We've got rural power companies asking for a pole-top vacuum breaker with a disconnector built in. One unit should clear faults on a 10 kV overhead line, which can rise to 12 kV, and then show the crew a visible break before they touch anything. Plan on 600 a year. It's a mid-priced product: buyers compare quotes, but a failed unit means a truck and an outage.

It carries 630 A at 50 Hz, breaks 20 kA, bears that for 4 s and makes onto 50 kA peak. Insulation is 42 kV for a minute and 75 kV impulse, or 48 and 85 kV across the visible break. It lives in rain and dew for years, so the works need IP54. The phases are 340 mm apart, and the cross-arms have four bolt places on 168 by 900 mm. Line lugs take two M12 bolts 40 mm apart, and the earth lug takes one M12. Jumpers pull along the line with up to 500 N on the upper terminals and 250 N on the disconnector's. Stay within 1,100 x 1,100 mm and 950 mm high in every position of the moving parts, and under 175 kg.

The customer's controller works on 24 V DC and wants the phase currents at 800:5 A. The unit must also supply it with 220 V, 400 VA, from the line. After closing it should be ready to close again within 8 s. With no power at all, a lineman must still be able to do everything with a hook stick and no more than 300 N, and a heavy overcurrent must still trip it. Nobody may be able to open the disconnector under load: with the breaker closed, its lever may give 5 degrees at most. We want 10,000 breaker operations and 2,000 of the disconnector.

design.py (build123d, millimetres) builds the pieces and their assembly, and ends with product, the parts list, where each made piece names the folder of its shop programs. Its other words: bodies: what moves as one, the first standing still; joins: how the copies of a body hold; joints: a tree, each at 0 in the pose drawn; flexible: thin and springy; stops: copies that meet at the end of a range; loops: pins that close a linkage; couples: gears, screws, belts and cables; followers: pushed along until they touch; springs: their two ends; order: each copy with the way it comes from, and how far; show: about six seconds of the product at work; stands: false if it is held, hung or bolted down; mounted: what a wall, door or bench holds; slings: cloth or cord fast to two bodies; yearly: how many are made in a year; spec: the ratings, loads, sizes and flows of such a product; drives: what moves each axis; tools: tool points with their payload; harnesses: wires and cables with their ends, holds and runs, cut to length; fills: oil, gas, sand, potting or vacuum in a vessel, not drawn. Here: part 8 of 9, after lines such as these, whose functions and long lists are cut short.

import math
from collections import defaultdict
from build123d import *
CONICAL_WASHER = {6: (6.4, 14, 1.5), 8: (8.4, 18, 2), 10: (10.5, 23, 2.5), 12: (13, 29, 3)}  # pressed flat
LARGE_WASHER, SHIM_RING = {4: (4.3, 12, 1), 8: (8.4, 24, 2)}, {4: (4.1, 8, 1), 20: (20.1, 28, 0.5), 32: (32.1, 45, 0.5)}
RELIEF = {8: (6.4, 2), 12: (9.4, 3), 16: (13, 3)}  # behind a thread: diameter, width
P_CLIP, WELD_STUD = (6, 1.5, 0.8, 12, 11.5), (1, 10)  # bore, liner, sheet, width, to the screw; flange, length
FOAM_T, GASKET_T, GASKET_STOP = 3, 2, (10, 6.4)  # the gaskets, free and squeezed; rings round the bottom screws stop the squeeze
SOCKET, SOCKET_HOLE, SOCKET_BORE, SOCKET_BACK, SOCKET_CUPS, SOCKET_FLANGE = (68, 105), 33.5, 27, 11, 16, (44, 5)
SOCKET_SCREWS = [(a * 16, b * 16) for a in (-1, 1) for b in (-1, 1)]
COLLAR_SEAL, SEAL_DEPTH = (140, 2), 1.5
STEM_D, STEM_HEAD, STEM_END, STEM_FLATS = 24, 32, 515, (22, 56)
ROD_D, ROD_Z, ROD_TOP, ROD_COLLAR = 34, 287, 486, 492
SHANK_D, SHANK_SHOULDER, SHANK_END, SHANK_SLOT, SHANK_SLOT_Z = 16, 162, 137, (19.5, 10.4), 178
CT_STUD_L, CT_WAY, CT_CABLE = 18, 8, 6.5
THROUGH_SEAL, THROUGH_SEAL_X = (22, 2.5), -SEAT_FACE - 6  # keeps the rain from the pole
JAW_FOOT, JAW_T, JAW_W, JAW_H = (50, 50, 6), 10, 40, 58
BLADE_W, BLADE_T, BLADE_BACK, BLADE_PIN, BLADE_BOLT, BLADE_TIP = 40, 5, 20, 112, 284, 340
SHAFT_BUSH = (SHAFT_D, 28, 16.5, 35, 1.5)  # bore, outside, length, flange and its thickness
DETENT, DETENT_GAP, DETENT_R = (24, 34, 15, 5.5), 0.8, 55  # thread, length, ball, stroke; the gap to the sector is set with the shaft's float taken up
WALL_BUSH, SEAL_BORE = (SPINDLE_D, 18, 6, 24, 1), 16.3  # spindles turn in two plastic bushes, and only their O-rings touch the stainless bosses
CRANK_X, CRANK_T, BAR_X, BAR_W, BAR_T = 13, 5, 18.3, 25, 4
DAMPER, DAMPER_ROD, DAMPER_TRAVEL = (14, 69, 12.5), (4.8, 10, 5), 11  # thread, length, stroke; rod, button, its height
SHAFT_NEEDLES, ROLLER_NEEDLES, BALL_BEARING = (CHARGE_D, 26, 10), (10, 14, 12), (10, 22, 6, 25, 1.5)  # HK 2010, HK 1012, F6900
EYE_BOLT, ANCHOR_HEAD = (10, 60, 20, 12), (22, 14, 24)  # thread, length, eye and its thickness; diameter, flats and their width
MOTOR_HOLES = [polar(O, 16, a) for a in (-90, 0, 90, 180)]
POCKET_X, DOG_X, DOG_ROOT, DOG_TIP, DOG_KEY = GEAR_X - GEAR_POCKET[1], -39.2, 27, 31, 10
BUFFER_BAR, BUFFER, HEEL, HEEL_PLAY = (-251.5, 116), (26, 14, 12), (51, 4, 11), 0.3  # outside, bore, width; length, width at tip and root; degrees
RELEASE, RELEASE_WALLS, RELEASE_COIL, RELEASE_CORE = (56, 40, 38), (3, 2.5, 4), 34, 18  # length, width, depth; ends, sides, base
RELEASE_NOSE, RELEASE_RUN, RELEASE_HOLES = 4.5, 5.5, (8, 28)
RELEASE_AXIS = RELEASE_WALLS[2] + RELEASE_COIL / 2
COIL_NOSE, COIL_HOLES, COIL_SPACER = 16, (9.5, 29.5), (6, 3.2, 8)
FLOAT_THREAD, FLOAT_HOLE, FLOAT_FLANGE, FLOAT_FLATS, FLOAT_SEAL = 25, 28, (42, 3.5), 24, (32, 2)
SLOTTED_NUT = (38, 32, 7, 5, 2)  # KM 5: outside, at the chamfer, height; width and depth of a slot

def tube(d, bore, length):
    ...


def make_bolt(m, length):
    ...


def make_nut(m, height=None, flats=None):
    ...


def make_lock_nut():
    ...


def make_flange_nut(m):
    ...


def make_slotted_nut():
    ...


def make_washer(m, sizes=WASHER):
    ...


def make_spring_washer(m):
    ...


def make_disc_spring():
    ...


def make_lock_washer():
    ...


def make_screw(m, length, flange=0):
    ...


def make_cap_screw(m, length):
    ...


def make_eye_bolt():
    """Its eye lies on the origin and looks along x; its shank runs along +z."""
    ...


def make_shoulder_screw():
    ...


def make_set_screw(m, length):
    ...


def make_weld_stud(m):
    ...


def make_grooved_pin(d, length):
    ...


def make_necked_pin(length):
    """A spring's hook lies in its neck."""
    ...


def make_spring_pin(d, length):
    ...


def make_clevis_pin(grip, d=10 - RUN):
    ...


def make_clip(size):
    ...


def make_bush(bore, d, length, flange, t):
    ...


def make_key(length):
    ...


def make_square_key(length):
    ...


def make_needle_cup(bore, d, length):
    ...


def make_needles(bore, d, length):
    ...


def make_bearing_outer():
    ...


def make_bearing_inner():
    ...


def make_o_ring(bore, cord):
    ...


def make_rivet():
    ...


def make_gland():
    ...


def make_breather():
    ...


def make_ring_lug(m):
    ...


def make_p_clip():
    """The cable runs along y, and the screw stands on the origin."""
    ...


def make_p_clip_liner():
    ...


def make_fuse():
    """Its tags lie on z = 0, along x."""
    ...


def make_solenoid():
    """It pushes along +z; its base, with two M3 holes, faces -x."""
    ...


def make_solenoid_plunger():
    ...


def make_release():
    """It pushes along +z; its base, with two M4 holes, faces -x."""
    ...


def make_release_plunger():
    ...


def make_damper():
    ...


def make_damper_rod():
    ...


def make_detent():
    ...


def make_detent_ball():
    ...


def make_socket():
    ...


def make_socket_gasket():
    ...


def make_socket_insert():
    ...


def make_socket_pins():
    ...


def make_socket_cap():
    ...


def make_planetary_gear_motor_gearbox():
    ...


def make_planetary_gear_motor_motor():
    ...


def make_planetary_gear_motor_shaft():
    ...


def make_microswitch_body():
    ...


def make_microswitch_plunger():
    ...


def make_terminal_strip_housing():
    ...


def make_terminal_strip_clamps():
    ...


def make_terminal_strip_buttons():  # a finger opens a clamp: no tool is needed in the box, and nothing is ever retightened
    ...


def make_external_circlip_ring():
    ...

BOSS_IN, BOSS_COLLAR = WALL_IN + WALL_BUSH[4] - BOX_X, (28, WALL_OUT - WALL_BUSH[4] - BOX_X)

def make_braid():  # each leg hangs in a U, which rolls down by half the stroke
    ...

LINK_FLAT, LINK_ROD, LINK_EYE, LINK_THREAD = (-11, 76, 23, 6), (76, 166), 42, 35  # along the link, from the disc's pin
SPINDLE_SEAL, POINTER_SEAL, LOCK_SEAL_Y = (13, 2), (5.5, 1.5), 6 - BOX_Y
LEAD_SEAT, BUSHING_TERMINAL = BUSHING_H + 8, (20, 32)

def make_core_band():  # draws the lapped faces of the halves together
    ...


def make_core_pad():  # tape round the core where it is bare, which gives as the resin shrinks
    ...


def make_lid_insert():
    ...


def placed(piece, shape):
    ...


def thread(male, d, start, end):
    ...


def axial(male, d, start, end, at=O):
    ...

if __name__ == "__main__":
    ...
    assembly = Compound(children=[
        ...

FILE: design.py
        *placed("Screw M4x8", make_screw(4, 8)),  # Screw M4x8
        *placed("Screw M4x10", make_screw(4, 10)),  # Screw M4x10
        *placed("Cap screw M6x60", make_cap_screw(6, 60)),  # Cap screw M6x60
        *placed("Eye bolt", make_eye_bolt()),  # Eye bolt
        *placed("Set screw M4x5", make_set_screw(4, 5)),  # Set screw M4x5
        *placed("Shoulder screw", make_shoulder_screw()),  # Shoulder screw
        *placed("Lock washer M6", make_lock_washer()),  # Lock washer M6
        *placed("Earth screw", make_bolt(6, 12)),  # Earth screw
        *placed("Foot bolt", make_screw(8, 25, flange=17.8)),  # Foot bolt
        *placed("Nut M5", make_nut(5)),  # Nut M5
        *placed("Nut M6", make_nut(6)),  # Nut M6
        *placed("Nut M8", make_nut(8)),  # Nut M8
        *placed("Nut M10", make_nut(10)),  # Nut M10
        *placed("Nut M12", make_nut(12)),  # Nut M12
        *placed("Thin nut M6", make_nut(6, 3)),  # Thin nut M6
        *placed("Thin nut M10", make_nut(10, 5)),  # Thin nut M10
        *placed("Thin nut M16", make_nut(16, 8)),  # Thin nut M16
        *placed("Thin nut M24", make_nut(24, 12)),  # Thin nut M24
        *placed("Slotted nut M25", make_slotted_nut()),  # Slotted nut M25
        *placed("Lock nut M8", make_lock_nut()),  # Lock nut M8
        *placed("Flange nut M8", make_flange_nut(8)),  # Flange nut M8
        *placed("Flange nut M10", make_flange_nut(10)),  # Flange nut M10
        *placed("Washer M3", make_washer(3)),  # Washer M3
        *placed("Washer M5", make_washer(5)),  # Washer M5
        *placed("Washer M8", make_washer(8)),  # Washer M8
        *placed("Washer M10", make_washer(10)),  # Washer M10
        *placed("Washer M12", make_washer(12)),  # Washer M12
        *placed("Large washer M4", make_washer(4, LARGE_WASHER)),  # Large washer M4
        *placed("Large washer M8", make_washer(8, LARGE_WASHER)),  # Large washer M8
        *placed("Spring washer M3", make_spring_washer(3)),  # Spring washer M3
        *placed("Spring washer M5", make_spring_washer(5)),  # Spring washer M5
        *placed("Spring washer M6", make_spring_washer(6)),  # Spring washer M6
        *placed("Spring washer M10", make_spring_washer(10)),  # Spring washer M10
        *placed("Spring washer M12", make_spring_washer(12)),  # Spring washer M12
        *placed("Conical washer M6", make_washer(6, CONICAL_WASHER)),  # Conical washer M6
        *placed("Conical washer M8", make_washer(8, CONICAL_WASHER)),  # Conical washer M8
        *placed("Conical washer M10", make_washer(10, CONICAL_WASHER)),  # Conical washer M10
        *placed("Conical washer M12", make_washer(12, CONICAL_WASHER)),  # Conical washer M12
        *placed("Disc spring", make_disc_spring()),  # Disc spring
        *placed("Gasket stop", tube(*GASKET_STOP, GASKET_T)),  # Gasket stop
        *placed("Spacer M3x8", tube(*COIL_SPACER)),  # Spacer M3x8
        *placed("Shim ring M4", make_washer(4, SHIM_RING)),  # Shim ring M4
        *placed("Shim ring M20", make_washer(20, SHIM_RING)),  # Shim ring M20
        *placed("Shim ring M32", make_washer(32, SHIM_RING)),  # Shim ring M32
        *placed("Grooved pin 6x12", make_grooved_pin(6, 12)),  # Grooved pin 6x12
        *placed("Grooved pin 6x30", make_grooved_pin(6, 30)),  # Grooved pin 6x30
        *placed("Grooved pin 6x45", make_grooved_pin(6, 45)),  # Grooved pin 6x45
        *placed("Grooved pin 6x60", make_grooved_pin(6, 60)),  # Grooved pin 6x60
        *placed("Necked pin 4x10", make_necked_pin(10)),  # Necked pin 4x10
        *placed("Necked pin 4x12", make_necked_pin(12)),  # Necked pin 4x12
        *placed("Necked pin 4x14", make_necked_pin(14)),  # Necked pin 4x14
        *placed("Necked pin 4x20", make_necked_pin(20)),  # Necked pin 4x20
        *placed("Necked pin 4x22", make_necked_pin(22)),  # Necked pin 4x22
        *placed("Spring pin 5x12", make_spring_pin(5, 12)),  # Spring pin 5x12
        *placed("Spring pin 5x24", make_spring_pin(5, 24)),  # Spring pin 5x24
        *placed("Spring pin 8x36", make_spring_pin(8, 36)),  # Spring pin 8x36
        *placed("Clevis pin 24", make_clevis_pin(JAW_T + 2 * BLADE_T)),  # Clevis pin 24
        *placed("Clevis pin 40", make_clevis_pin(2 * (CRANK_X + CRANK_T))),  # Clevis pin 40
        *placed("Clevis pin 49", make_clevis_pin(2 * (BAR_X + BAR_T))),  # Clevis pin 49
        *placed("Clip 6", make_clip(6)),  # Clip 6
        *placed("Clip 8", make_clip(8)),  # Clip 8
        *placed("Clip 12", make_clip(12)),  # Clip 12
        *placed("Circlip 20", make_external_circlip_ring()),  # Circlip 20
        *placed("Key 10", make_square_key(DOG_KEY)),  # Key 10
        *placed("Key 14", make_key(14)),  # Key 14
        *placed("Key 32", make_key(32)),  # Key 32
        *placed("Insert M4", make_lid_insert()),  # Insert M4
        *placed("Rivet", make_rivet()),  # Rivet
        *placed("Bush 10", make_bush(10, 12, 7, 18, 1)),  # Bush 10
        *placed("Rocker bush", make_bush(16, 18, 7, 24, 1)),  # Rocker bush
        *placed("Bush 16", make_bush(*WALL_BUSH)),  # Bush 16
        *placed("Long bush 16", make_bush(16, 18, 12, 24, 1)),  # Long bush 16
        *placed("Bush 25", make_bush(*SHAFT_BUSH)),  # Bush 25
        *placed("Bush 35", make_bush(35, 39, 26, 47, 2)),  # Bush 35
        *placed("Needle cup 10", make_needle_cup(*ROLLER_NEEDLES)),  # Needle cup 10
        *placed("Needles 10", make_needles(*ROLLER_NEEDLES)),  # Needles 10
        *placed("Needle cup 20", make_needle_cup(*SHAFT_NEEDLES)),  # Needle cup 20
        *placed("Needles 20", make_needles(*SHAFT_NEEDLES)),  # Needles 20
        *placed("Bearing outer ring", make_bearing_outer()),  # Bearing outer ring
        *placed("Bearing inner ring", make_bearing_inner()),  # Bearing inner ring
        *placed("O ring 140", make_o_ring(*COLLAR_SEAL)),  # O ring 140
        *placed("O ring 32", make_o_ring(*FLOAT_SEAL)),  # O ring 32
        *placed("O ring 22", make_o_ring(*THROUGH_SEAL)),  # O ring 22
        *placed("O ring 13", make_o_ring(*SPINDLE_SEAL)),  # O ring 13
        *placed("O ring 5", make_o_ring(*POINTER_SEAL)),  # O ring 5
        *placed("Gland", make_gland()),  # Gland
        *placed("Gland nut", make_nut(12, 6)),  # Gland nut
        *placed("Cable bush", make_bush(6.3, CT_WAY, 16, 12, 2)),  # Cable bush
        *placed("Buffer ring", tube(*BUFFER)),  # Buffer ring
        *placed("Ring lug M5", make_ring_lug(5)),  # Ring lug M5
        *placed("Ring lug M6", make_ring_lug(6)),  # Ring lug M6
        *placed("Ring lug M8", make_ring_lug(8)),  # Ring lug M8
        *placed("Ring lug M10", make_ring_lug(10)),  # Ring lug M10
        *placed("P-clip", make_p_clip()),  # P-clip
        *placed("P-clip liner", make_p_clip_liner()),  # P-clip liner
        *placed("Weld stud", make_weld_stud(5)),  # Weld stud
        *placed("Breather", make_breather()),  # Breather
        *placed("Braid", make_braid()),  # Braid
        *placed("Motor gearbox", make_planetary_gear_motor_gearbox()),  # Motor gearbox
        *placed("Motor", make_planetary_gear_motor_motor()),  # Motor
        *placed("Motor shaft", make_planetary_gear_motor_shaft()),  # Motor shaft
        *placed("Damper", make_damper()),  # Damper
        *placed("Damper rod", make_damper_rod()),  # Damper rod
        *placed("Damper nut", make_nut(14, 5, 17)),  # Damper nut
        *placed("Detent", make_detent()),  # Detent
        *placed("Detent ball", make_detent_ball()),  # Detent ball
        *placed("Solenoid", make_solenoid()),  # Solenoid
        *placed("Solenoid plunger", make_solenoid_plunger()),  # Solenoid plunger
        *placed("Release", make_release()),  # Release
        *placed("Release plunger", make_release_plunger()),  # Release plunger
        *placed("Switch", make_microswitch_body()),  # Switch
        *placed("Switch button", make_microswitch_plunger()),  # Switch button
        *placed("Terminal strip", make_terminal_strip_housing()),  # Terminal strip
        *placed("Terminal clamps", make_terminal_strip_clamps()),  # Terminal clamps
        *placed("Terminal buttons", make_terminal_strip_buttons()),  # Terminal buttons
        *placed("Fuse", make_fuse()),  # Fuse
        *placed("Core band", make_core_band()),  # Core band
        *placed("Core pad", make_core_pad()),  # Core pad
        *placed("Socket", make_socket()),  # Socket
        *placed("Socket insert", make_socket_insert()),  # Socket insert
        *placed("Socket pins", make_socket_pins()),  # Socket pins
        *placed("Socket gasket", make_socket_gasket()),  # Socket gasket
        *placed("Socket cap", make_socket_cap()),  # Socket cap
    ])

product = {
    "name": "Outdoor 12 kV vacuum breaker with disconnector",
    "yearly": 600,
    "pieces": {
        "Hood": {"folder": "hood", "material": "stainless steel 304", "finish": "stainless steel"},
        "Near end plate": {"folder": "near_end_plate", "material": "stainless steel 304", "finish": "stainless steel"},
        "Far end plate": {"folder": "far_end_plate", "material": "stainless steel 304", "finish": "stainless steel"},
        "Side rim": {"folder": "side_rim", "material": "stainless steel 304", "finish": "stainless steel"},
        "End rim": {"folder": "end_rim", "material": "stainless steel 304", "finish": "stainless steel"},
        "Bottom plate": {"folder": "bottom_plate", "material": "stainless steel 304", "finish": "stainless steel"},
        "Pole plate": {"folder": "pole_plate", "material": "stainless steel 304", "finish": "stainless steel"},
        "Gusset": {"folder": "gusset", "material": "stainless steel 304", "finish": "stainless steel"},
        "Frame pad": {"folder": "frame_pad", "material": "stainless steel 304", "finish": "stainless steel"},
        "Arm pad": {"folder": "arm_pad", "material": "stainless steel 304", "finish": "stainless steel"},
        "Lifting lug": {"folder": "lifting_lug", "material": "stainless steel 304", "finish": "stainless steel"},
        "CT bracket": {"folder": "ct_bracket", "material": "stainless steel 304", "finish": "stainless steel"},
        "Handle boss": {"folder": "handle_boss", "material": "stainless steel 304", "finish": "stainless steel"},
        "Pointer boss": {"folder": "pointer_boss", "material": "stainless steel 304", "finish": "stainless steel"},
        "Dial": {"folder": "dial", "material": "stainless steel 304", "finish": "stainless steel"},
        "Interlock boss": {"folder": "interlock_boss", "material": "stainless steel 304", "finish": "stainless steel"},
        "Wall stop": {"folder": "wall_stop", "material": "stainless steel 304", "finish": "stainless steel"},
        "Spring stud": {"folder": "spring_stud", "material": "stainless steel 304", "finish": "stainless steel"},
        "Earth stud": {"folder": "earth_stud", "material": "stainless steel 304", "finish": "stainless steel"},
        "Carrying handle": {"folder": "carrying_handle", "material": "stainless steel 304", "finish": "stainless steel"},
        "Handle sleeve": {"folder": "handle_sleeve", "material": "stainless steel 304", "finish": "stainless steel"},
        "Gasket": {"folder": "gasket", "material": "foam", "finish": "black rubber"},
        "Pole gasket": {"folder": "pole_gasket", "material": "foam", "finish": "black rubber"},
        "Lower housing": {"folder": "lower_housing", "material": "cast epoxy", "finish": "#63666e plastic"},
        "Upper housing": {"folder": "upper_housing", "material": "cast epoxy", "finish": "#63666e plastic"},
        "Insert": {"folder": "insert", "material": "brass C360", "finish": "brass"},
        "Ring seat": {"folder": "ring_seat", "material": "aluminium 6101-T6", "finish": "silver"},
        "Top seat": {"folder": "top_seat", "material": "copper ETP", "finish": "silver"},
        "Upper terminal": {"folder": "upper_terminal", "material": "copper ETP", "finish": "silver"},
        "Cushion": {"folder": "cushion", "material": "silicone", "finish": "#b9bcc0 plastic"},
        "Yellow cap": {"folder": "phase_cap", "material": "silicone", "finish": "#ece21c plastic"},
        "Green cap": {"folder": "phase_cap", "material": "silicone", "finish": "#12904f plastic"},
        "Red cap": {"folder": "phase_cap", "material": "silicone", "finish": "#c8242a plastic"},
        "Envelope": {"folder": "envelope", "material": "ceramic Al2O3", "finish": "white plastic"},
        "Shield ring": {"folder": "shield_ring", "material": "nickel alloy Kovar", "finish": "stainless steel"},
        "End cap": {"folder": "end_cap", "material": "stainless steel 304L", "finish": "stainless steel"},
        "Bellows shield": {"folder": "bellows_shield", "material": "stainless steel 304L", "finish": "stainless steel"},
        "End shield": {"folder": "bellows_shield", "material": "stainless steel 304L", "finish": "stainless steel"},
        "Arc shield": {"folder": "arc_shield", "material": "stainless steel 304L", "finish": "stainless steel"},
        "Bellows": {"folder": "bellows", "material": "stainless steel 316L", "finish": "stainless steel"},
        "Contact": {"folder": "contact", "material": "copper-chromium contact", "finish": "copper"},
        "Contact cup": {"folder": "contact_cup", "material": "copper OFHC", "finish": "copper"},
        "Contact support": {"folder": "contact_support", "material": "stainless steel 304L", "finish": "stainless steel"},
        "Fixed stem": {"folder": "fixed_stem", "material": "copper OFHC", "finish": "copper"},
        "Moving stem": {"folder": "moving_stem", "material": "copper OFHC", "finish": "copper", "threads": [axial(False, 12, 0, 22)]},
        "Guide ring": {"folder": "guide_ring", "material": "stainless steel 304L", "finish": "stainless steel"},
        "Stem guide": {"folder": "stem_guide", "material": "PA6", "finish": "white plastic"},
        "Insulating rod": {"folder": "insulating_rod", "material": "cast epoxy", "finish": "#8a4a2c plastic"},
        "Rod stud": {"folder": "rod_stud", "material": "steel C45", "finish": "zinc steel", "threads": [axial(True, 12, ROD_COLLAR + RELIEF[12][1] - ROD_TOP, STEM_END - ROD_TOP + 18)]},
        "Rod shank": {"folder": "rod_shank", "material": "steel C45", "finish": "zinc steel", "threads": [axial(True, 10, SHANK_END - ROD_Z, SHANK_SHOULDER - 2.5 - ROD_Z)]},
        "Yoke": {"folder": "yoke", "material": "steel C45", "finish": "zinc steel"},
        "CT body": {"folder": "ct_body", "material": "cast epoxy", "finish": "#63666e plastic"},
        "CT core": {"folder": "ct_core", "material": "grain-oriented electrical steel", "finish": "steel"},
        "CT winding": {"folder": "ct_winding", "material": "copper winding", "finish": "copper"},
        "CT stud": {"folder": "ct_stud", "material": "brass C360", "finish": "brass"},
        "Through bar": {"folder": "through_bar", "material": "copper ETP", "finish": "silver", "threads": [axial(False, 10, 0, 24)]},
        "Hinge block": {"folder": "hinge_block", "material": "copper ETP", "finish": "silver"},
        "Near cheek": {"folder": "near_cheek", "material": "structural steel S355", "finish": "zinc steel"},
        "Far cheek": {"folder": "far_cheek", "material": "structural steel S355", "finish": "zinc steel"},
        "Post beam": {"folder": "post_beam", "material": "mild steel S235", "finish": "zinc steel"},
        "Beam strip": {"folder": "beam_strip", "material": "mild steel S235", "finish": "zinc steel"},
        "Shaft boss": {"folder": "shaft_boss", "material": "mild steel S235", "finish": "zinc steel"},
        "Stop pin": {"folder": "stop_pin", "material": "mild steel S235", "finish": "zinc steel"},
        "Shaft hub": {"folder": "shaft_hub", "material": "mild steel S235", "finish": "zinc steel"},
        "Shaft arm": {"folder": "shaft_arm", "material": "mild steel S235", "finish": "zinc steel"},
        "Stop finger": {"folder": "stop_finger", "material": "mild steel S235", "finish": "zinc steel"},
        "Lever": {"folder": "lever", "material": "mild steel S235", "finish": "zinc steel"},
        "Lever pin": {"folder": "lever_pin", "material": "mild steel S235", "finish": "zinc steel"},
        "Post end": {"folder": "post_end", "material": "mild steel S235", "finish": "zinc steel"},
        "Push fork": {"folder": "push_fork", "material": "mild steel S235", "finish": "zinc steel"},
        "Push eye": {"folder": "push_eye", "material": "mild steel S235", "finish": "zinc steel"},
        "Disconnector shaft": {"folder": "disconnector_shaft", "material": "steel C45", "finish": "zinc steel"},
        "Close label": {"folder": "label", "material": "aluminium 5052-H32", "finish": "#c81e1a paint"},
        "Open label": {"folder": "label", "material": "aluminium 5052-H32", "finish": "#0a8a5c paint"},
        "Post core": {"folder": "post_core", "material": "pultruded GRP", "finish": "#c9cf9a plastic"},
        "Push core": {"folder": "push_core", "material": "pultruded GRP", "finish": "#c9cf9a plastic"},
        "Post sheath": {"folder": "post_sheath", "material": "silicone HTV", "finish": "#474956 plastic"},
        "Push sheath": {"folder": "push_sheath", "material": "silicone HTV", "finish": "#474956 plastic"},
        "Jaw": {"folder": "jaw", "material": "copper ETP", "finish": "silver"},
        "Jaw foot": {"folder": "jaw_foot", "material": "copper ETP", "finish": "silver"},
        "Line pad": {"folder": "line_pad", "material": "copper ETP", "finish": "silver"},
        "Blade": {"folder": "blade", "material": "copper ETP", "finish": "silver"},
        "Blade spacer": {"folder": "blade_spacer", "material": "brass C360", "finish": "brass"},
        "Yellow cover": {"folder": "blade_cover", "material": "silicone", "finish": "#ece21c plastic"},
        "Green cover": {"folder": "blade_cover", "material": "silicone", "finish": "#12904f plastic"},
        "Red cover": {"folder": "blade_cover", "material": "silicone", "finish": "#c8242a plastic"},
        "Link flat": {"folder": "link_flat", "material": "mild steel S235", "finish": "zinc steel"},
        "Link rod": {"folder": "link_rod", "material": "mild steel S235", "finish": "zinc steel", "threads": [axial(True, 10, LINK_ROD[1] - LINK_ROD[0] - LINK_THREAD, LINK_ROD[1] - LINK_ROD[0])]},
        "Link eye": {"folder": "link_eye", "material": "mild steel S235", "finish": "zinc steel", "threads": [thread(False, 10, (-LINK_EYE, 0, 0), (26 - LINK_EYE, 0, 0))]},
        "Link pin": {"folder": "link_pin", "material": "steel C45", "finish": "zinc steel"},
        "Interlock disc": {"folder": "interlock_disc", "material": "structural steel S355", "finish": "zinc steel"},
        "Interlock shaft": {"folder": "interlock_shaft", "material": "mild steel S235", "finish": "zinc steel"},
        "Interlock cam": {"folder": "interlock_cam", "material": "mild steel S235", "finish": "zinc steel"},
        "Inner hub": {"folder": "inner_hub", "material": "mild steel S235", "finish": "zinc steel"},
        "Right plate": {"folder": "right_plate", "material": "structural steel S355", "finish": "zinc steel"},
        "Left plate": {"folder": "left_plate", "material": "structural steel S355", "finish": "zinc steel"},
        "Spacer bar": {"folder": "spacer_bar", "material": "steel C45", "finish": "zinc steel"},
        "Spring post": {"folder": "spring_post", "material": "steel C45", "finish": "zinc steel"},
        "Spring anchor": {"folder": "spring_anchor", "material": "steel C45", "finish": "zinc steel"},
        "Spring bar": {"folder": "spring_bar", "material": "steel C45", "finish": "zinc steel"},
        "Damper bar": {"folder": "damper_bar", "material": "steel C45", "finish": "zinc steel"},
        "Bearing boss": {"folder": "bearing_boss", "material": "steel C45", "finish": "blackened steel"},
        "Crank hub": {"folder": "crank_hub", "material": "structural steel S355", "finish": "zinc steel"},
        "Crank plate": {"folder": "crank_plate", "material": "steel C45", "finish": "zinc steel"},
        "Drive bar": {"folder": "drive_bar", "material": "structural steel S355", "finish": "zinc steel"},
        "Rocker plate": {"folder": "rocker_plate", "material": "structural steel S355", "finish": "zinc steel"},
        "Spring crank": {"folder": "spring_crank", "material": "structural steel S355", "finish": "blackened steel"},
        "Crank pin": {"folder": "crank_pin", "material": "case-hardening steel 16MnCr5", "finish": "blackened steel"},
        "Spring sheave": {"folder": "spring_sheave", "material": "case-hardening steel 16MnCr5", "finish": "blackened steel"},
        "Rocker shaft": {"folder": "rocker_shaft", "material": "structural steel S355", "finish": "zinc steel"},
        "Roller": {"folder": "roller", "material": "case-hardening steel 16MnCr5", "finish": "blackened steel"},
        "Roller pin": {"folder": "roller_pin", "material": "case-hardening steel 16MnCr5", "finish": "blackened steel"},
        "Cam": {"folder": "cam", "material": "case-hardening steel 16MnCr5", "finish": "blackened steel"},
        "Cam sleeve": {"folder": "cam_sleeve", "material": "mild steel S235", "finish": "blackened steel"},
        "Closing catch": {"folder": "closing_catch", "material": "case-hardening steel 16MnCr5", "finish": "blackened steel"},
        "Ratchet wheel": {"folder": "ratchet_wheel", "material": "case-hardening steel 16MnCr5", "finish": "blackened steel"},
        "Pawl": {"folder": "pawl", "material": "case-hardening steel 16MnCr5", "finish": "blackened steel"},
        "Trip latch": {"folder": "trip_latch", "material": "case-hardening steel 16MnCr5", "finish": "blackened steel"},
        "Closing half shaft": {"folder": "closing_half_shaft", "material": "case-hardening steel 16MnCr5", "finish": "blackened steel"},
        "Trip half shaft": {"folder": "trip_half_shaft", "material": "case-hardening steel 16MnCr5", "finish": "blackened steel"},
        "Charging shaft": {"folder": "charging_shaft", "material": "case-hardening steel 16MnCr5", "finish": "blackened steel"},
        "Latch shaft": {"folder": "latch_shaft", "material": "alloy steel 42CrMo4", "finish": "blackened steel"},
        "Gear": {"folder": "gear", "material": "steel C45", "finish": "blackened steel"},
        "Pinion": {"folder": "pinion", "material": "alloy steel 42CrMo4", "finish": "blackened steel"},
        "Pawl stud": {"folder": "pawl_stud", "material": "structural steel S355", "finish": "zinc steel"},
        "Hand arm": {"folder": "hand_arm", "material": "mild steel S235", "finish": "zinc steel"},
        "Switch cam": {"folder": "switch_cam", "material": "mild steel S235", "finish": "zinc steel"},
        "Closing lever": {"folder": "closing_lever", "material": "mild steel S235", "finish": "zinc steel"},
        "Trip lever": {"folder": "trip_lever", "material": "mild steel S235", "finish": "zinc steel"},
        "Release lever": {"folder": "release_lever", "material": "mild steel S235", "finish": "zinc steel"},
        "Locking arm": {"folder": "locking_arm", "material": "structural steel S355", "finish": "zinc steel"},
        "Locking bar": {"folder": "locking_bar", "material": "structural steel S355", "finish": "zinc steel"},
        "Tappet lever": {"folder": "tappet_lever", "material": "mild steel S235", "finish": "zinc steel"},
        "Closing tappet": {"folder": "closing_tappet", "material": "mild steel S235", "finish": "zinc steel"},
        "Charging spindle": {"folder": "charging_spindle", "material": "structural steel S355", "finish": "zinc steel"},
        "Switching spindle": {"folder": "switching_spindle", "material": "structural steel S355", "finish": "zinc steel"},
        "Charging handle": {"folder": "charging_handle", "material": "mild steel S235", "finish": "zinc steel"},
        "Switching handle": {"folder": "switching_handle", "material": "mild steel S235", "finish": "zinc steel"},
        "Feeler": {"folder": "feeler", "material": "mild steel S235", "finish": "zinc steel"},
        "Pointer spindle": {"folder": "pointer_spindle", "material": "steel C45", "finish": "zinc steel"},
        "Position pointer": {"folder": "pointer", "material": "aluminium 5052-H32", "finish": "white paint"},
        "Charge pointer": {"folder": "pointer", "material": "aluminium 5052-H32", "finish": "#ece21c paint"},
        "Contact spring": {"folder": "contact_spring", "material": "spring steel", "finish": "blackened steel"},
        "Opening spring": {"folder": "opening_spring", "material": "spring steel", "finish": "blackened steel"},
        "Closing spring": {"folder": "closing_spring", "material": "spring steel", "finish": "blackened steel"},
        "Return spring": {"folder": "return_spring", "material": "spring steel", "finish": "blackened steel"},
        "Release spring": {"folder": "release_spring", "material": "spring steel", "finish": "blackened steel"},
        "Latch spring": {"folder": "latch_spring", "material": "spring steel", "finish": "blackened steel"},
        "Handle spring": {"folder": "handle_spring", "material": "spring steel", "finish": "blackened steel"},
        "Blade spring": {"folder": "blade_spring", "material": "stainless steel 304", "finish": "stainless steel"},
        "VT body": {"folder": "vt_body", "material": "cast epoxy", "finish": "#484d59 plastic"},
        "VT core": {"folder": "vt_core", "material": "grain-oriented electrical steel", "finish": "steel"},
        "VT secondary": {"folder": "vt_secondary", "material": "copper winding", "finish": "copper"},
        "VT primary": {"folder": "vt_primary", "material": "copper winding", "finish": "copper"},
        "VT barrier": {"folder": "vt_barrier", "material": "insulation winding", "finish": "#d8c79a plastic"},
        "Bushing rod": {"folder": "bushing_rod", "material": "brass C260", "finish": "brass"},
        "Bushing terminal": {"folder": "bushing_terminal", "material": "brass C360", "finish": "tin", "threads": [axial(False, 8, -BUSHING_TERMINAL[1], 0)]},
        "Secondary stud": {"folder": "secondary_stud", "material": "brass C260", "finish": "brass"},
        "VT lid": {"folder": "vt_lid", "material": "ASA", "finish": "#484d59 plastic"},
        "Lid gasket": {"folder": "lid_gasket", "material": "foam", "finish": "black rubber"},
        "Boot": {"folder": "boot", "material": "silicone", "finish": "#d4452f plastic"},
        "Core earth pin": {"folder": "core_earth_pin", "material": "brass C360", "finish": "brass"},
        "VT arm": {"folder": "vt_arm", "material": "stainless steel 304", "finish": "stainless steel"},
        "VT plate": {"folder": "vt_plate", "material": "stainless steel 304", "finish": "stainless steel"},
        "CT screen": {"folder": "ct_screen", "material": "brass C360", "finish": "brass"},
        "Bond spring": {"folder": "bond_spring", "material": "stainless steel 304", "finish": "stainless steel"},
        "Detent sector": {"folder": "detent_sector", "material": "steel C45", "finish": "zinc steel"},
        "Charging boss": {"folder": "charging_boss", "material": "stainless steel 304", "finish": "stainless steel", "threads": [axial(True, FLOAT_THREAD, BOSS_IN, -2.3)]},
        "Buffer bar": {"folder": "buffer_bar", "material": "steel C45", "finish": "zinc steel"},
        "Trip spring": {"folder": "trip_spring", "material": "spring steel", "finish": "blackened steel"},
        "Crosshead": {"folder": "crosshead", "material": "steel C45", "finish": "zinc steel"},
        "Dog wheel": {"folder": "dog_wheel", "material": "case-hardening steel 16MnCr5", "finish": "blackened steel"},
        "Driving pawl": {"folder": "driving_pawl", "material": "case-hardening steel 16MnCr5", "finish": "blackened steel"},
        "Driver stud": {"folder": "driver_stud", "material": "steel C45", "finish": "blackened steel"},
        "Bolt M5x25": {"bought": "ISO4017 M5x25"},
        "Bolt M6x12": {"bought": "ISO4017 M6x12"},
        "Bolt M6x20": {"bought": "ISO4017 M6x20"},
        "Bolt M8x16": {"bought": "ISO4017 M8x16"},
        "Bolt M8x35": {"bought": "ISO4017 M8x35"},
        "Bolt M8x40": {"bought": "ISO4017 M8x40"},
        "Bolt M8x55": {"bought": "ISO4017 M8x55"},
        "Bolt M10x20": {"bought": "ISO4017 M10x20"},
        "Bolt M10x25": {"bought": "ISO4017 M10x25"},
        "Bolt M10x35": {"bought": "ISO4017 M10x35"},
        "Bolt M12x20": {"bought": "ISO4017 M12x20"},
        "Bolt M12x80": {"bought": "ISO4017 M12x80"},
        "Screw M3x8": {"bought": "ISO7380 M3x8"},
        "Screw M3x14": {"bought": "ISO7380 M3x14"},
        "Screw M3x16": {"bought": "ISO7380 M3x16"},
        "Screw M4x8": {"bought": "ISO7380 M4x8"},
        "Screw M4x10": {"bought": "ISO7380 M4x10"},
        "Cap screw M6x60": {"bought": "socket head cap screw M6 x 60, threaded to the head, 8.8", "material": "zinc steel", "finish": "zinc steel", "grams": 13, "threads": [axial(True, 6, -60, 0)]},
        "Eye bolt": {"bought": "eye bolt DIN 444 LB M10 x 60, threaded to the eye, 8.8", "material": "zinc steel", "finish": "zinc steel", "grams": 44, "threads": [axial(True, 10, EYE_BOLT[2] / 2 + 2, EYE_BOLT[1])]},
        "Set screw M4x5": {"bought": "ISO4026 M4x5"},
        "Shoulder screw": {"bought": "slotted shoulder screw DIN 923 M4, shoulder 5.5 x 5", "material": "zinc steel", "finish": "zinc steel", "grams": 2.4, "threads": [axial(True, 4, -6, 0)]},
        "Lock washer M6": {"bought": "toothed lock washer DIN 6797 A 6.4", "material": "spring steel", "finish": "zinc steel", "grams": 0.3},
        "Earth screw": {"bought": "ISO4017 M6x12"},
        "Foot bolt": {"bought": "flanged button head screw ISO 7380-2, M8 x 25", "material": "zinc steel", "finish": "zinc steel", "grams": 13, "threads": [axial(True, 8, -25, 0)]},
        "Nut M5": {"bought": "ISO4032 M5"},
        "Nut M6": {"bought": "ISO4032 M6"},
        "Nut M8": {"bought": "ISO4032 M8"},
        "Nut M10": {"bought": "ISO4032 M10"},
        "Nut M12": {"bought": "ISO4032 M12"},
        "Thin nut M6": {"bought": "ISO4035 M6"},
        "Thin nut M10": {"bought": "ISO4035 M10"},
        "Thin nut M16": {"bought": "ISO4035 M16"},
        "Thin nut M24": {"bought": "ISO4035 M24"},
        "Slotted nut M25": {"bought": "slotted lock nut KM 5, DIN 981, M25 x 1.5", "material": "zinc steel", "finish": "zinc steel", "grams": 28, "threads": [axial(False, FLOAT_THREAD, 0, SLOTTED_NUT[2])]},
        "Lock nut M8": {"bought": "ISO7040 M8"},
        "Flange nut M8": {"bought": "flange nut DIN 6923 M8", "material": "zinc steel", "finish": "brass", "grams": 7, "threads": [axial(False, 8, 0, 8)]},
        "Flange nut M10": {"bought": "flange nut DIN 6923 M10", "material": "zinc steel", "finish": "zinc steel", "grams": 11, "threads": [axial(False, 10, 0, 10)]},
        "Washer M3": {"bought": "ISO7089 M3"},
        "Washer M5": {"bought": "ISO7089 M5"},
        "Washer M8": {"bought": "ISO7089 M8"},
        "Washer M10": {"bought": "ISO7089 M10"},
        "Washer M12": {"bought": "ISO7089 M12"},
        "Large washer M4": {"bought": "large washer M4, ISO 7093, 4.3 x 12 x 1", "material": "stainless steel", "finish": "stainless steel", "grams": 0.8},
        "Large washer M8": {"bought": "large washer M8, ISO 7093, 8.4 x 24 x 2", "material": "stainless steel", "finish": "stainless steel", "grams": 6.3},
        "Spring washer M3": {"bought": "spring lock washer M3, DIN 127 B, 3.1 x 6.2 x 0.8", "material": "spring steel", "finish": "zinc steel", "grams": 0.14},
        "Spring washer M5": {"bought": "spring lock washer M5, DIN 127 B, 5.1 x 9.2 x 1.2", "material": "spring steel", "finish": "zinc steel", "grams": 0.4},
        "Spring washer M6": {"bought": "spring lock washer M6, DIN 127 B, 6.1 x 11.8 x 1.6", "material": "spring steel", "finish": "zinc steel", "grams": 1.0},
        "Spring washer M10": {"bought": "spring lock washer M10, DIN 127 B, 10.2 x 18.1 x 2.2", "material": "spring steel", "finish": "zinc steel", "grams": 2.9},
        "Spring washer M12": {"bought": "spring lock washer M12, DIN 127 B, 12.2 x 21.1 x 2.5", "material": "spring steel", "finish": "zinc steel", "grams": 4.5},
        "Conical washer M6": {"bought": "conical spring washer M6, DIN 6796, 6.4 x 14 x 1.5", "material": "spring steel", "finish": "zinc steel", "grams": 1.4},
        "Conical washer M8": {"bought": "conical spring washer M8, DIN 6796, 8.4 x 18 x 2", "material": "spring steel", "finish": "zinc steel", "grams": 3.1},
        "Conical washer M10": {"bought": "conical spring washer M10, DIN 6796, 10.5 x 23 x 2.5", "material": "spring steel", "finish": "zinc steel", "grams": 6.4},
        "Conical washer M12": {"bought": "conical spring washer M12, DIN 6796, 13 x 29 x 3", "material": "spring steel", "finish": "zinc steel", "grams": 12.4},
        "Disc spring": {"bought": "stainless disc spring 16 x 8.2 x 0.6, free height 1.05, 380 N at 0.71", "material": "stainless spring steel 301", "finish": "stainless steel", "grams": 0.7},
        "Gasket stop": {"bought": "spacer ring 6.4 x 10 x 2, stainless A2", "material": "stainless steel", "finish": "stainless steel", "grams": 0.7},
        "Spacer M3x8": {"bought": "aluminium round spacer M3 x 8, plain, outside 6", "material": "aluminium", "finish": "aluminium", "grams": 0.44},
        "Shim ring M4": {"bought": "shim ring DIN 988 4 x 8 x 1, stainless A2", "material": "stainless steel", "finish": "stainless steel", "grams": 0.3},
        "Shim ring M20": {"bought": "shim ring DIN 988 20 x 28 x 0.5", "material": "spring steel", "finish": "steel", "grams": 1.2},
        "Shim ring M32": {"bought": "shim ring DIN 988 32 x 45 x 0.5", "material": "spring steel", "finish": "steel", "grams": 3.1},
        "Grooved pin 6x12": {"bought": "grooved pin ISO 8740 6 x 12, full-length grooves", "material": "zinc steel", "finish": "zinc steel", "grams": 2.7},
        "Grooved pin 6x30": {"bought": "grooved pin ISO 8740 6 x 30, full-length grooves", "material": "zinc steel", "finish": "zinc steel", "grams": 6.7},
        "Grooved pin 6x45": {"bought": "grooved pin ISO 8740 6 x 45, full-length grooves", "material": "zinc steel", "finish": "zinc steel", "grams": 10},
        "Grooved pin 6x60": {"bought": "grooved pin ISO 8740 6 x 60, full-length grooves", "material": "zinc steel", "finish": "zinc steel", "grams": 13.3},
        "Necked pin 4x10": {"bought": "grooved pin with neck DIN 1469 C 4 x 10", "material": "zinc steel", "finish": "zinc steel", "grams": 0.9},
        "Necked pin 4x12": {"bought": "grooved pin with neck DIN 1469 C 4 x 12", "material": "zinc steel", "finish": "zinc steel", "grams": 1.1},
        "Necked pin 4x14": {"bought": "grooved pin with neck DIN 1469 C 4 x 14", "material": "zinc steel", "finish": "zinc steel", "grams": 1.3},
        "Necked pin 4x20": {"bought": "grooved pin with neck DIN 1469 C 4 x 20", "material": "zinc steel", "finish": "zinc steel", "grams": 1.9},
        "Necked pin 4x22": {"bought": "grooved pin with neck DIN 1469 C 4 x 22", "material": "zinc steel", "finish": "zinc steel", "grams": 2.1},
        "Spring pin 5x12": {"bought": "spring pin ISO 8752 5 x 12", "material": "spring steel", "finish": "blackened steel", "grams": 1.2},
        "Spring pin 5x24": {"bought": "spring pin ISO 8752 5 x 24", "material": "spring steel", "finish": "blackened steel", "grams": 2.4},
        "Spring pin 8x36": {"bought": "spring pin ISO 8752 8 x 36", "material": "spring steel", "finish": "blackened steel", "grams": 9},
        "Clevis pin 24": {"bought": "clevis pin with head and groove 10 x 24", "material": "hardened steel", "finish": "zinc steel", "grams": 17},
        "Clevis pin 40": {"bought": "clevis pin with head and groove 10 x 40", "material": "hardened steel", "finish": "zinc steel", "grams": 27},
        "Clevis pin 49": {"bought": "clevis pin with head and groove 10 x 49", "material": "hardened steel", "finish": "zinc steel", "grams": 32},
        "Clip 6": {"bought": "DIN6799 6"},
        "Clip 8": {"bought": "DIN6799 8"},
        "Clip 12": {"bought": "DIN6799 12"},
        "Circlip 20": {"bought": "shaft circlip DIN 471 20 x 1.2, groove 19 x 1.3", "material": "spring steel", "finish": "blackened steel", "grams": 1.3},
        "Key 10": {"bought": "parallel key DIN 6885 B 6 x 6 x 10", "material": "steel C45", "finish": "steel", "grams": 2.8},
        "Key 14": {"bought": "parallel key DIN 6885 A 6 x 6 x 14", "material": "steel C45", "finish": "steel", "grams": 3.6},
        "Key 32": {"bought": "parallel key DIN 6885 A 6 x 6 x 32", "material": "steel C45", "finish": "steel", "grams": 8.7},
        "Insert M4": {"bought": "INSERT M4x8"},
        "Rivet": {"bought": "RIVET 3x6"},
        "Bush 10": {"bought": "flanged composite bush 10 x 12 x 7, flange 18", "material": "steel, lined with bronze and PTFE", "finish": "tin", "grams": 2.9},
        "Rocker bush": {"bought": "flanged composite bush 16 x 18 x 7, flange 24", "material": "steel, lined with bronze and PTFE", "finish": "tin", "grams": 4.4},
        "Bush 16": {"bought": "flanged plain bush 16 x 18 x 6, flange 24, plastic", "material": "filled pa6 with solid lubricant", "finish": "dark grey plastic", "grams": 0.8},
        "Long bush 16": {"bought": "flanged plain bush 16 x 18 x 12, flange 24, plastic", "material": "filled pa6 with solid lubricant", "finish": "dark grey plastic", "grams": 1.2},
        "Bush 25": {"bought": "flanged plain bush 25 x 28 x 16.5, flange 35, wrapped bronze with graphite", "material": "bronze CuSn8", "finish": "brass", "grams": 23},
        "Bush 35": {"bought": "flanged plain bush 35 x 39 x 26, flange 47, plastic", "material": "filled pa6 with solid lubricant", "finish": "dark grey plastic", "grams": 10},
        "Needle cup 10": {"bought": "drawn cup needle bearing HK1012, 10 x 14 x 12", "material": "case-hardened sheet steel", "finish": "bright steel", "grams": 2.64},
        "Needles 10": {"bought": "drawn cup needle bearing HK1012, 10 x 14 x 12", "material": "bearing steel 100Cr6 needles in a steel cage", "finish": "bright steel", "grams": 2.16},
        "Needle cup 20": {"bought": "drawn cup needle bearing HK2010, 20 x 26 x 10", "material": "case-hardened sheet steel", "finish": "bright steel", "grams": 4.4},
        "Needles 20": {"bought": "drawn cup needle bearing HK2010, 20 x 26 x 10", "material": "bearing steel 100Cr6 needles in a steel cage", "finish": "bright steel", "grams": 7.6},
        "Bearing outer ring": {"bought": "flanged ball bearing F6900 ZZ, 10 x 22 x 6, flange 25", "material": "bearing steel", "finish": "steel", "grams": 8.3},
        "Bearing inner ring": {"bought": "flanged ball bearing F6900 ZZ, 10 x 22 x 6, flange 25", "material": "bearing steel", "finish": "steel", "grams": 3},
        "O ring 140": {"bought": "ORING 140x2"},
        "O ring 32": {"bought": "ORING 32x2"},
        "O ring 22": {"bought": "ORING 22x2.5"},
        "O ring 13": {"bought": "ORING 13x2"},
        "O ring 5": {"bought": "ORING 5.5x1.5"},
        "Gland": {"bought": "GLAND M12"},
        "Gland nut": {"bought": "ISO4035 M12x1.5"},
        "Cable bush": {"bought": "rubber cable bush 6.3 x 8 x 16, collar 12", "material": "rubber EPDM", "finish": "black rubber", "grams": 0.5},
        "Buffer ring": {"bought": "rubber buffer ring 26 x 14 x 12, 80 Shore A", "material": "rubber EPDM", "finish": "black rubber", "grams": 5.4},
        "Ring lug M5": {"bought": "bare ring terminal DIN 46234, 2.5 mm2, M5", "material": "copper, tinned", "finish": "tin", "grams": 0.9},
        "Ring lug M6": {"bought": "bare ring terminal DIN 46234, 2.5 mm2, M6", "material": "copper, tinned", "finish": "tin", "grams": 1},
        "Ring lug M8": {"bought": "bare ring terminal DIN 46234, 16 mm2, M8", "material": "copper, tinned", "finish": "tin", "grams": 4.5},
        "Ring lug M10": {"bought": "bare ring terminal DIN 46234, 2.5 mm2, M10", "material": "copper, tinned", "finish": "tin", "grams": 1.8},
        "P-clip": {"bought": "cable clamp DIN 3016-1, 6 x 12, stainless with rubber profile", "material": "stainless steel", "finish": "stainless steel", "grams": 4.4},
        "P-clip liner": {"bought": "cable clamp DIN 3016-1, 6 x 12, stainless with rubber profile", "material": "rubber EPDM", "finish": "black rubber", "grams": 0.7},
        "Weld stud": {"bought": "weld stud M5 x 10, ISO 13918 PT, stainless A2", "material": "stainless steel 304", "finish": "stainless steel", "grams": 1.5, "threads": [axial(True, 5, 0, WELD_STUD[1] - WELD_STUD[0])]},
        "Breather": {"bought": "breather drain plug M12x1.5, IP66", "material": "stainless steel", "finish": "stainless steel", "grams": 17, "threads": [{**axial(True, 12, -10, 0), "pitch": 1.5}]},
        "Braid": {"bought": "flexible copper braid 32 x 4 with pressed, silver-plated pads", "material": "copper braid", "finish": "copper", "grams": 245},
        "Motor gearbox": {"bought": "planetary gear motor 42 mm, 24 V, 60 rpm, 5 N m", "material": "steel and zinc", "finish": "steel", "grams": 350, "threads": [axial(False, 4, 0, -8, p) for p in MOTOR_HOLES]},
        "Motor": {"bought": "planetary gear motor 42 mm, 24 V, 60 rpm, 5 N m", "material": "zinc steel", "finish": "zinc steel", "grams": 340},
        "Motor shaft": {"bought": "planetary gear motor 42 mm, 24 V, 60 rpm, 5 N m", "material": "steel C45", "finish": "steel", "grams": 11.8},
        "Damper": {"bought": "industrial shock absorber M14 x 1.5, stroke 12.5, 20 N m", "material": "steel", "finish": "blackened steel", "grams": 70, "threads": [axial(True, 14, 6 - DAMPER[1], -3)]},
        "Damper rod": {"bought": "industrial shock absorber M14 x 1.5, stroke 12.5, 20 N m", "material": "hardened steel", "finish": "steel", "grams": 6},
        "Damper nut": {"bought": "lock nut M14 x 1.5 for the shock absorber, 17 x 5", "material": "steel", "finish": "blackened steel", "grams": 3.8, "threads": [axial(False, 14, 0, 5)]},
        "Detent": {"bought": "ball spring plunger M24 x 34 with thread lock, ball 15, stroke 5.5, 127 to 237 N, stainless", "material": "stainless steel", "finish": "stainless steel", "grams": 66, "threads": [axial(True, 24, -DETENT[1], 0)]},
        "Detent ball": {"bought": "ball spring plunger M24 x 34 with thread lock, ball 15, stroke 5.5, 127 to 237 N, stainless", "material": "stainless steel", "finish": "stainless steel", "grams": 14},
        "Solenoid": {"bought": "push solenoid 24 V, 120 W pulse, frame 39 x 28 x 24, stroke 5.5", "material": "zinc steel", "finish": "zinc steel", "grams": 95, "threads": [thread(False, 3, (-13, 0, -s), (-10, 0, -s)) for s in COIL_HOLES]},
        "Solenoid plunger": {"bought": "push solenoid 24 V, 120 W pulse, frame 39 x 28 x 24, stroke 5.5", "material": "nickel-plated steel", "finish": "steel", "grams": 15},
        "Release": {"bought": "overcurrent release solenoid 5 A AC, 0.5 ohm, continuous duty, frame 56 x 40 x 38, stroke 11", "material": "zinc steel", "finish": "zinc steel", "grams": 365,
                    "threads": [thread(False, 4, (-RELEASE_AXIS, 0, -s), (-RELEASE_COIL / 2, 0, -s)) for s in RELEASE_HOLES]},
        "Release plunger": {"bought": "overcurrent release solenoid 5 A AC, 0.5 ohm, continuous duty, frame 56 x 40 x 38, stroke 11", "material": "nickel-plated steel", "finish": "steel", "grams": 70},
        "Switch": {"bought": "snap-action microswitch V3, plunger, 16 A 250 V, tabs 4.8", "material": "pbt", "finish": "black plastic", "grams": 6.1},
        "Switch button": {"bought": "snap-action microswitch V3, plunger, 16 A 250 V, tabs 4.8", "material": "pbt", "finish": "red plastic", "grams": 0.1},
        "Terminal strip": {"bought": "spring terminal strip with push-buttons, 12 poles of 4 wires, 2.5 mm2, 500 V, 24 A", "material": "pa6", "finish": "white plastic", "grams": 36},
        "Terminal clamps": {"bought": "spring terminal strip with push-buttons, 12 poles of 4 wires, 2.5 mm2, 500 V, 24 A", "material": "copper, tinned", "finish": "tin", "grams": 40},
        "Terminal buttons": {"bought": "spring terminal strip with push-buttons, 12 poles of 4 wires, 2.5 mm2, 500 V, 24 A", "material": "pa6", "finish": "orange plastic", "grams": 6},
        "Fuse": {"bought": "fuse link BS 88 gG 4 A 240 V, offset tags at 38 centres", "material": "ceramic and tinned copper", "finish": "white plastic", "grams": 12},
        "Core band": {"bought": "steel banding strap 19 x 0.5 with seal", "material": "zinc steel", "finish": "zinc steel", "grams": 55, "flexible": True},
        "Core pad": {"bought": "self-adhesive closed-cell silicone sponge tape 25 x 1, wound half-lapped", "material": "silicone foam", "finish": "white plastic", "grams": 90},
        "Socket": {"bought": "circular flange socket for rear mounting, 19 pins with three self-shorting pairs for current transformers, 500 V, 10 A, IP67", "material": "zinc", "finish": "zinc steel", "grams": 85, "threads": [axial(True, 33, 6, 20), *[axial(False, 4, 0, -SOCKET_FLANGE[1], p) for p in SOCKET_SCREWS]]},
        "Socket insert": {"bought": "circular flange socket for rear mounting, 19 pins with three self-shorting pairs for current transformers, 500 V, 10 A, IP67", "material": "pbt", "finish": "black plastic", "grams": 10},
        "Socket pins": {"bought": "circular flange socket for rear mounting, 19 pins with three self-shorting pairs for current transformers, 500 V, 10 A, IP67", "material": "brass", "finish": "brass", "grams": 18},
        "Socket gasket": {"bought": "flange gasket 44 x 44 x 1.2 for the circular socket", "material": "rubber EPDM", "finish": "black rubber", "grams": 1.2},

        "Socket cap": {"bought": "blank cap for the 19-pin circular socket, IP67", "material": "zinc", "finish": "zinc steel", "grams": 45, "threads": [axial(False, 33, 8, 20)]},
    },
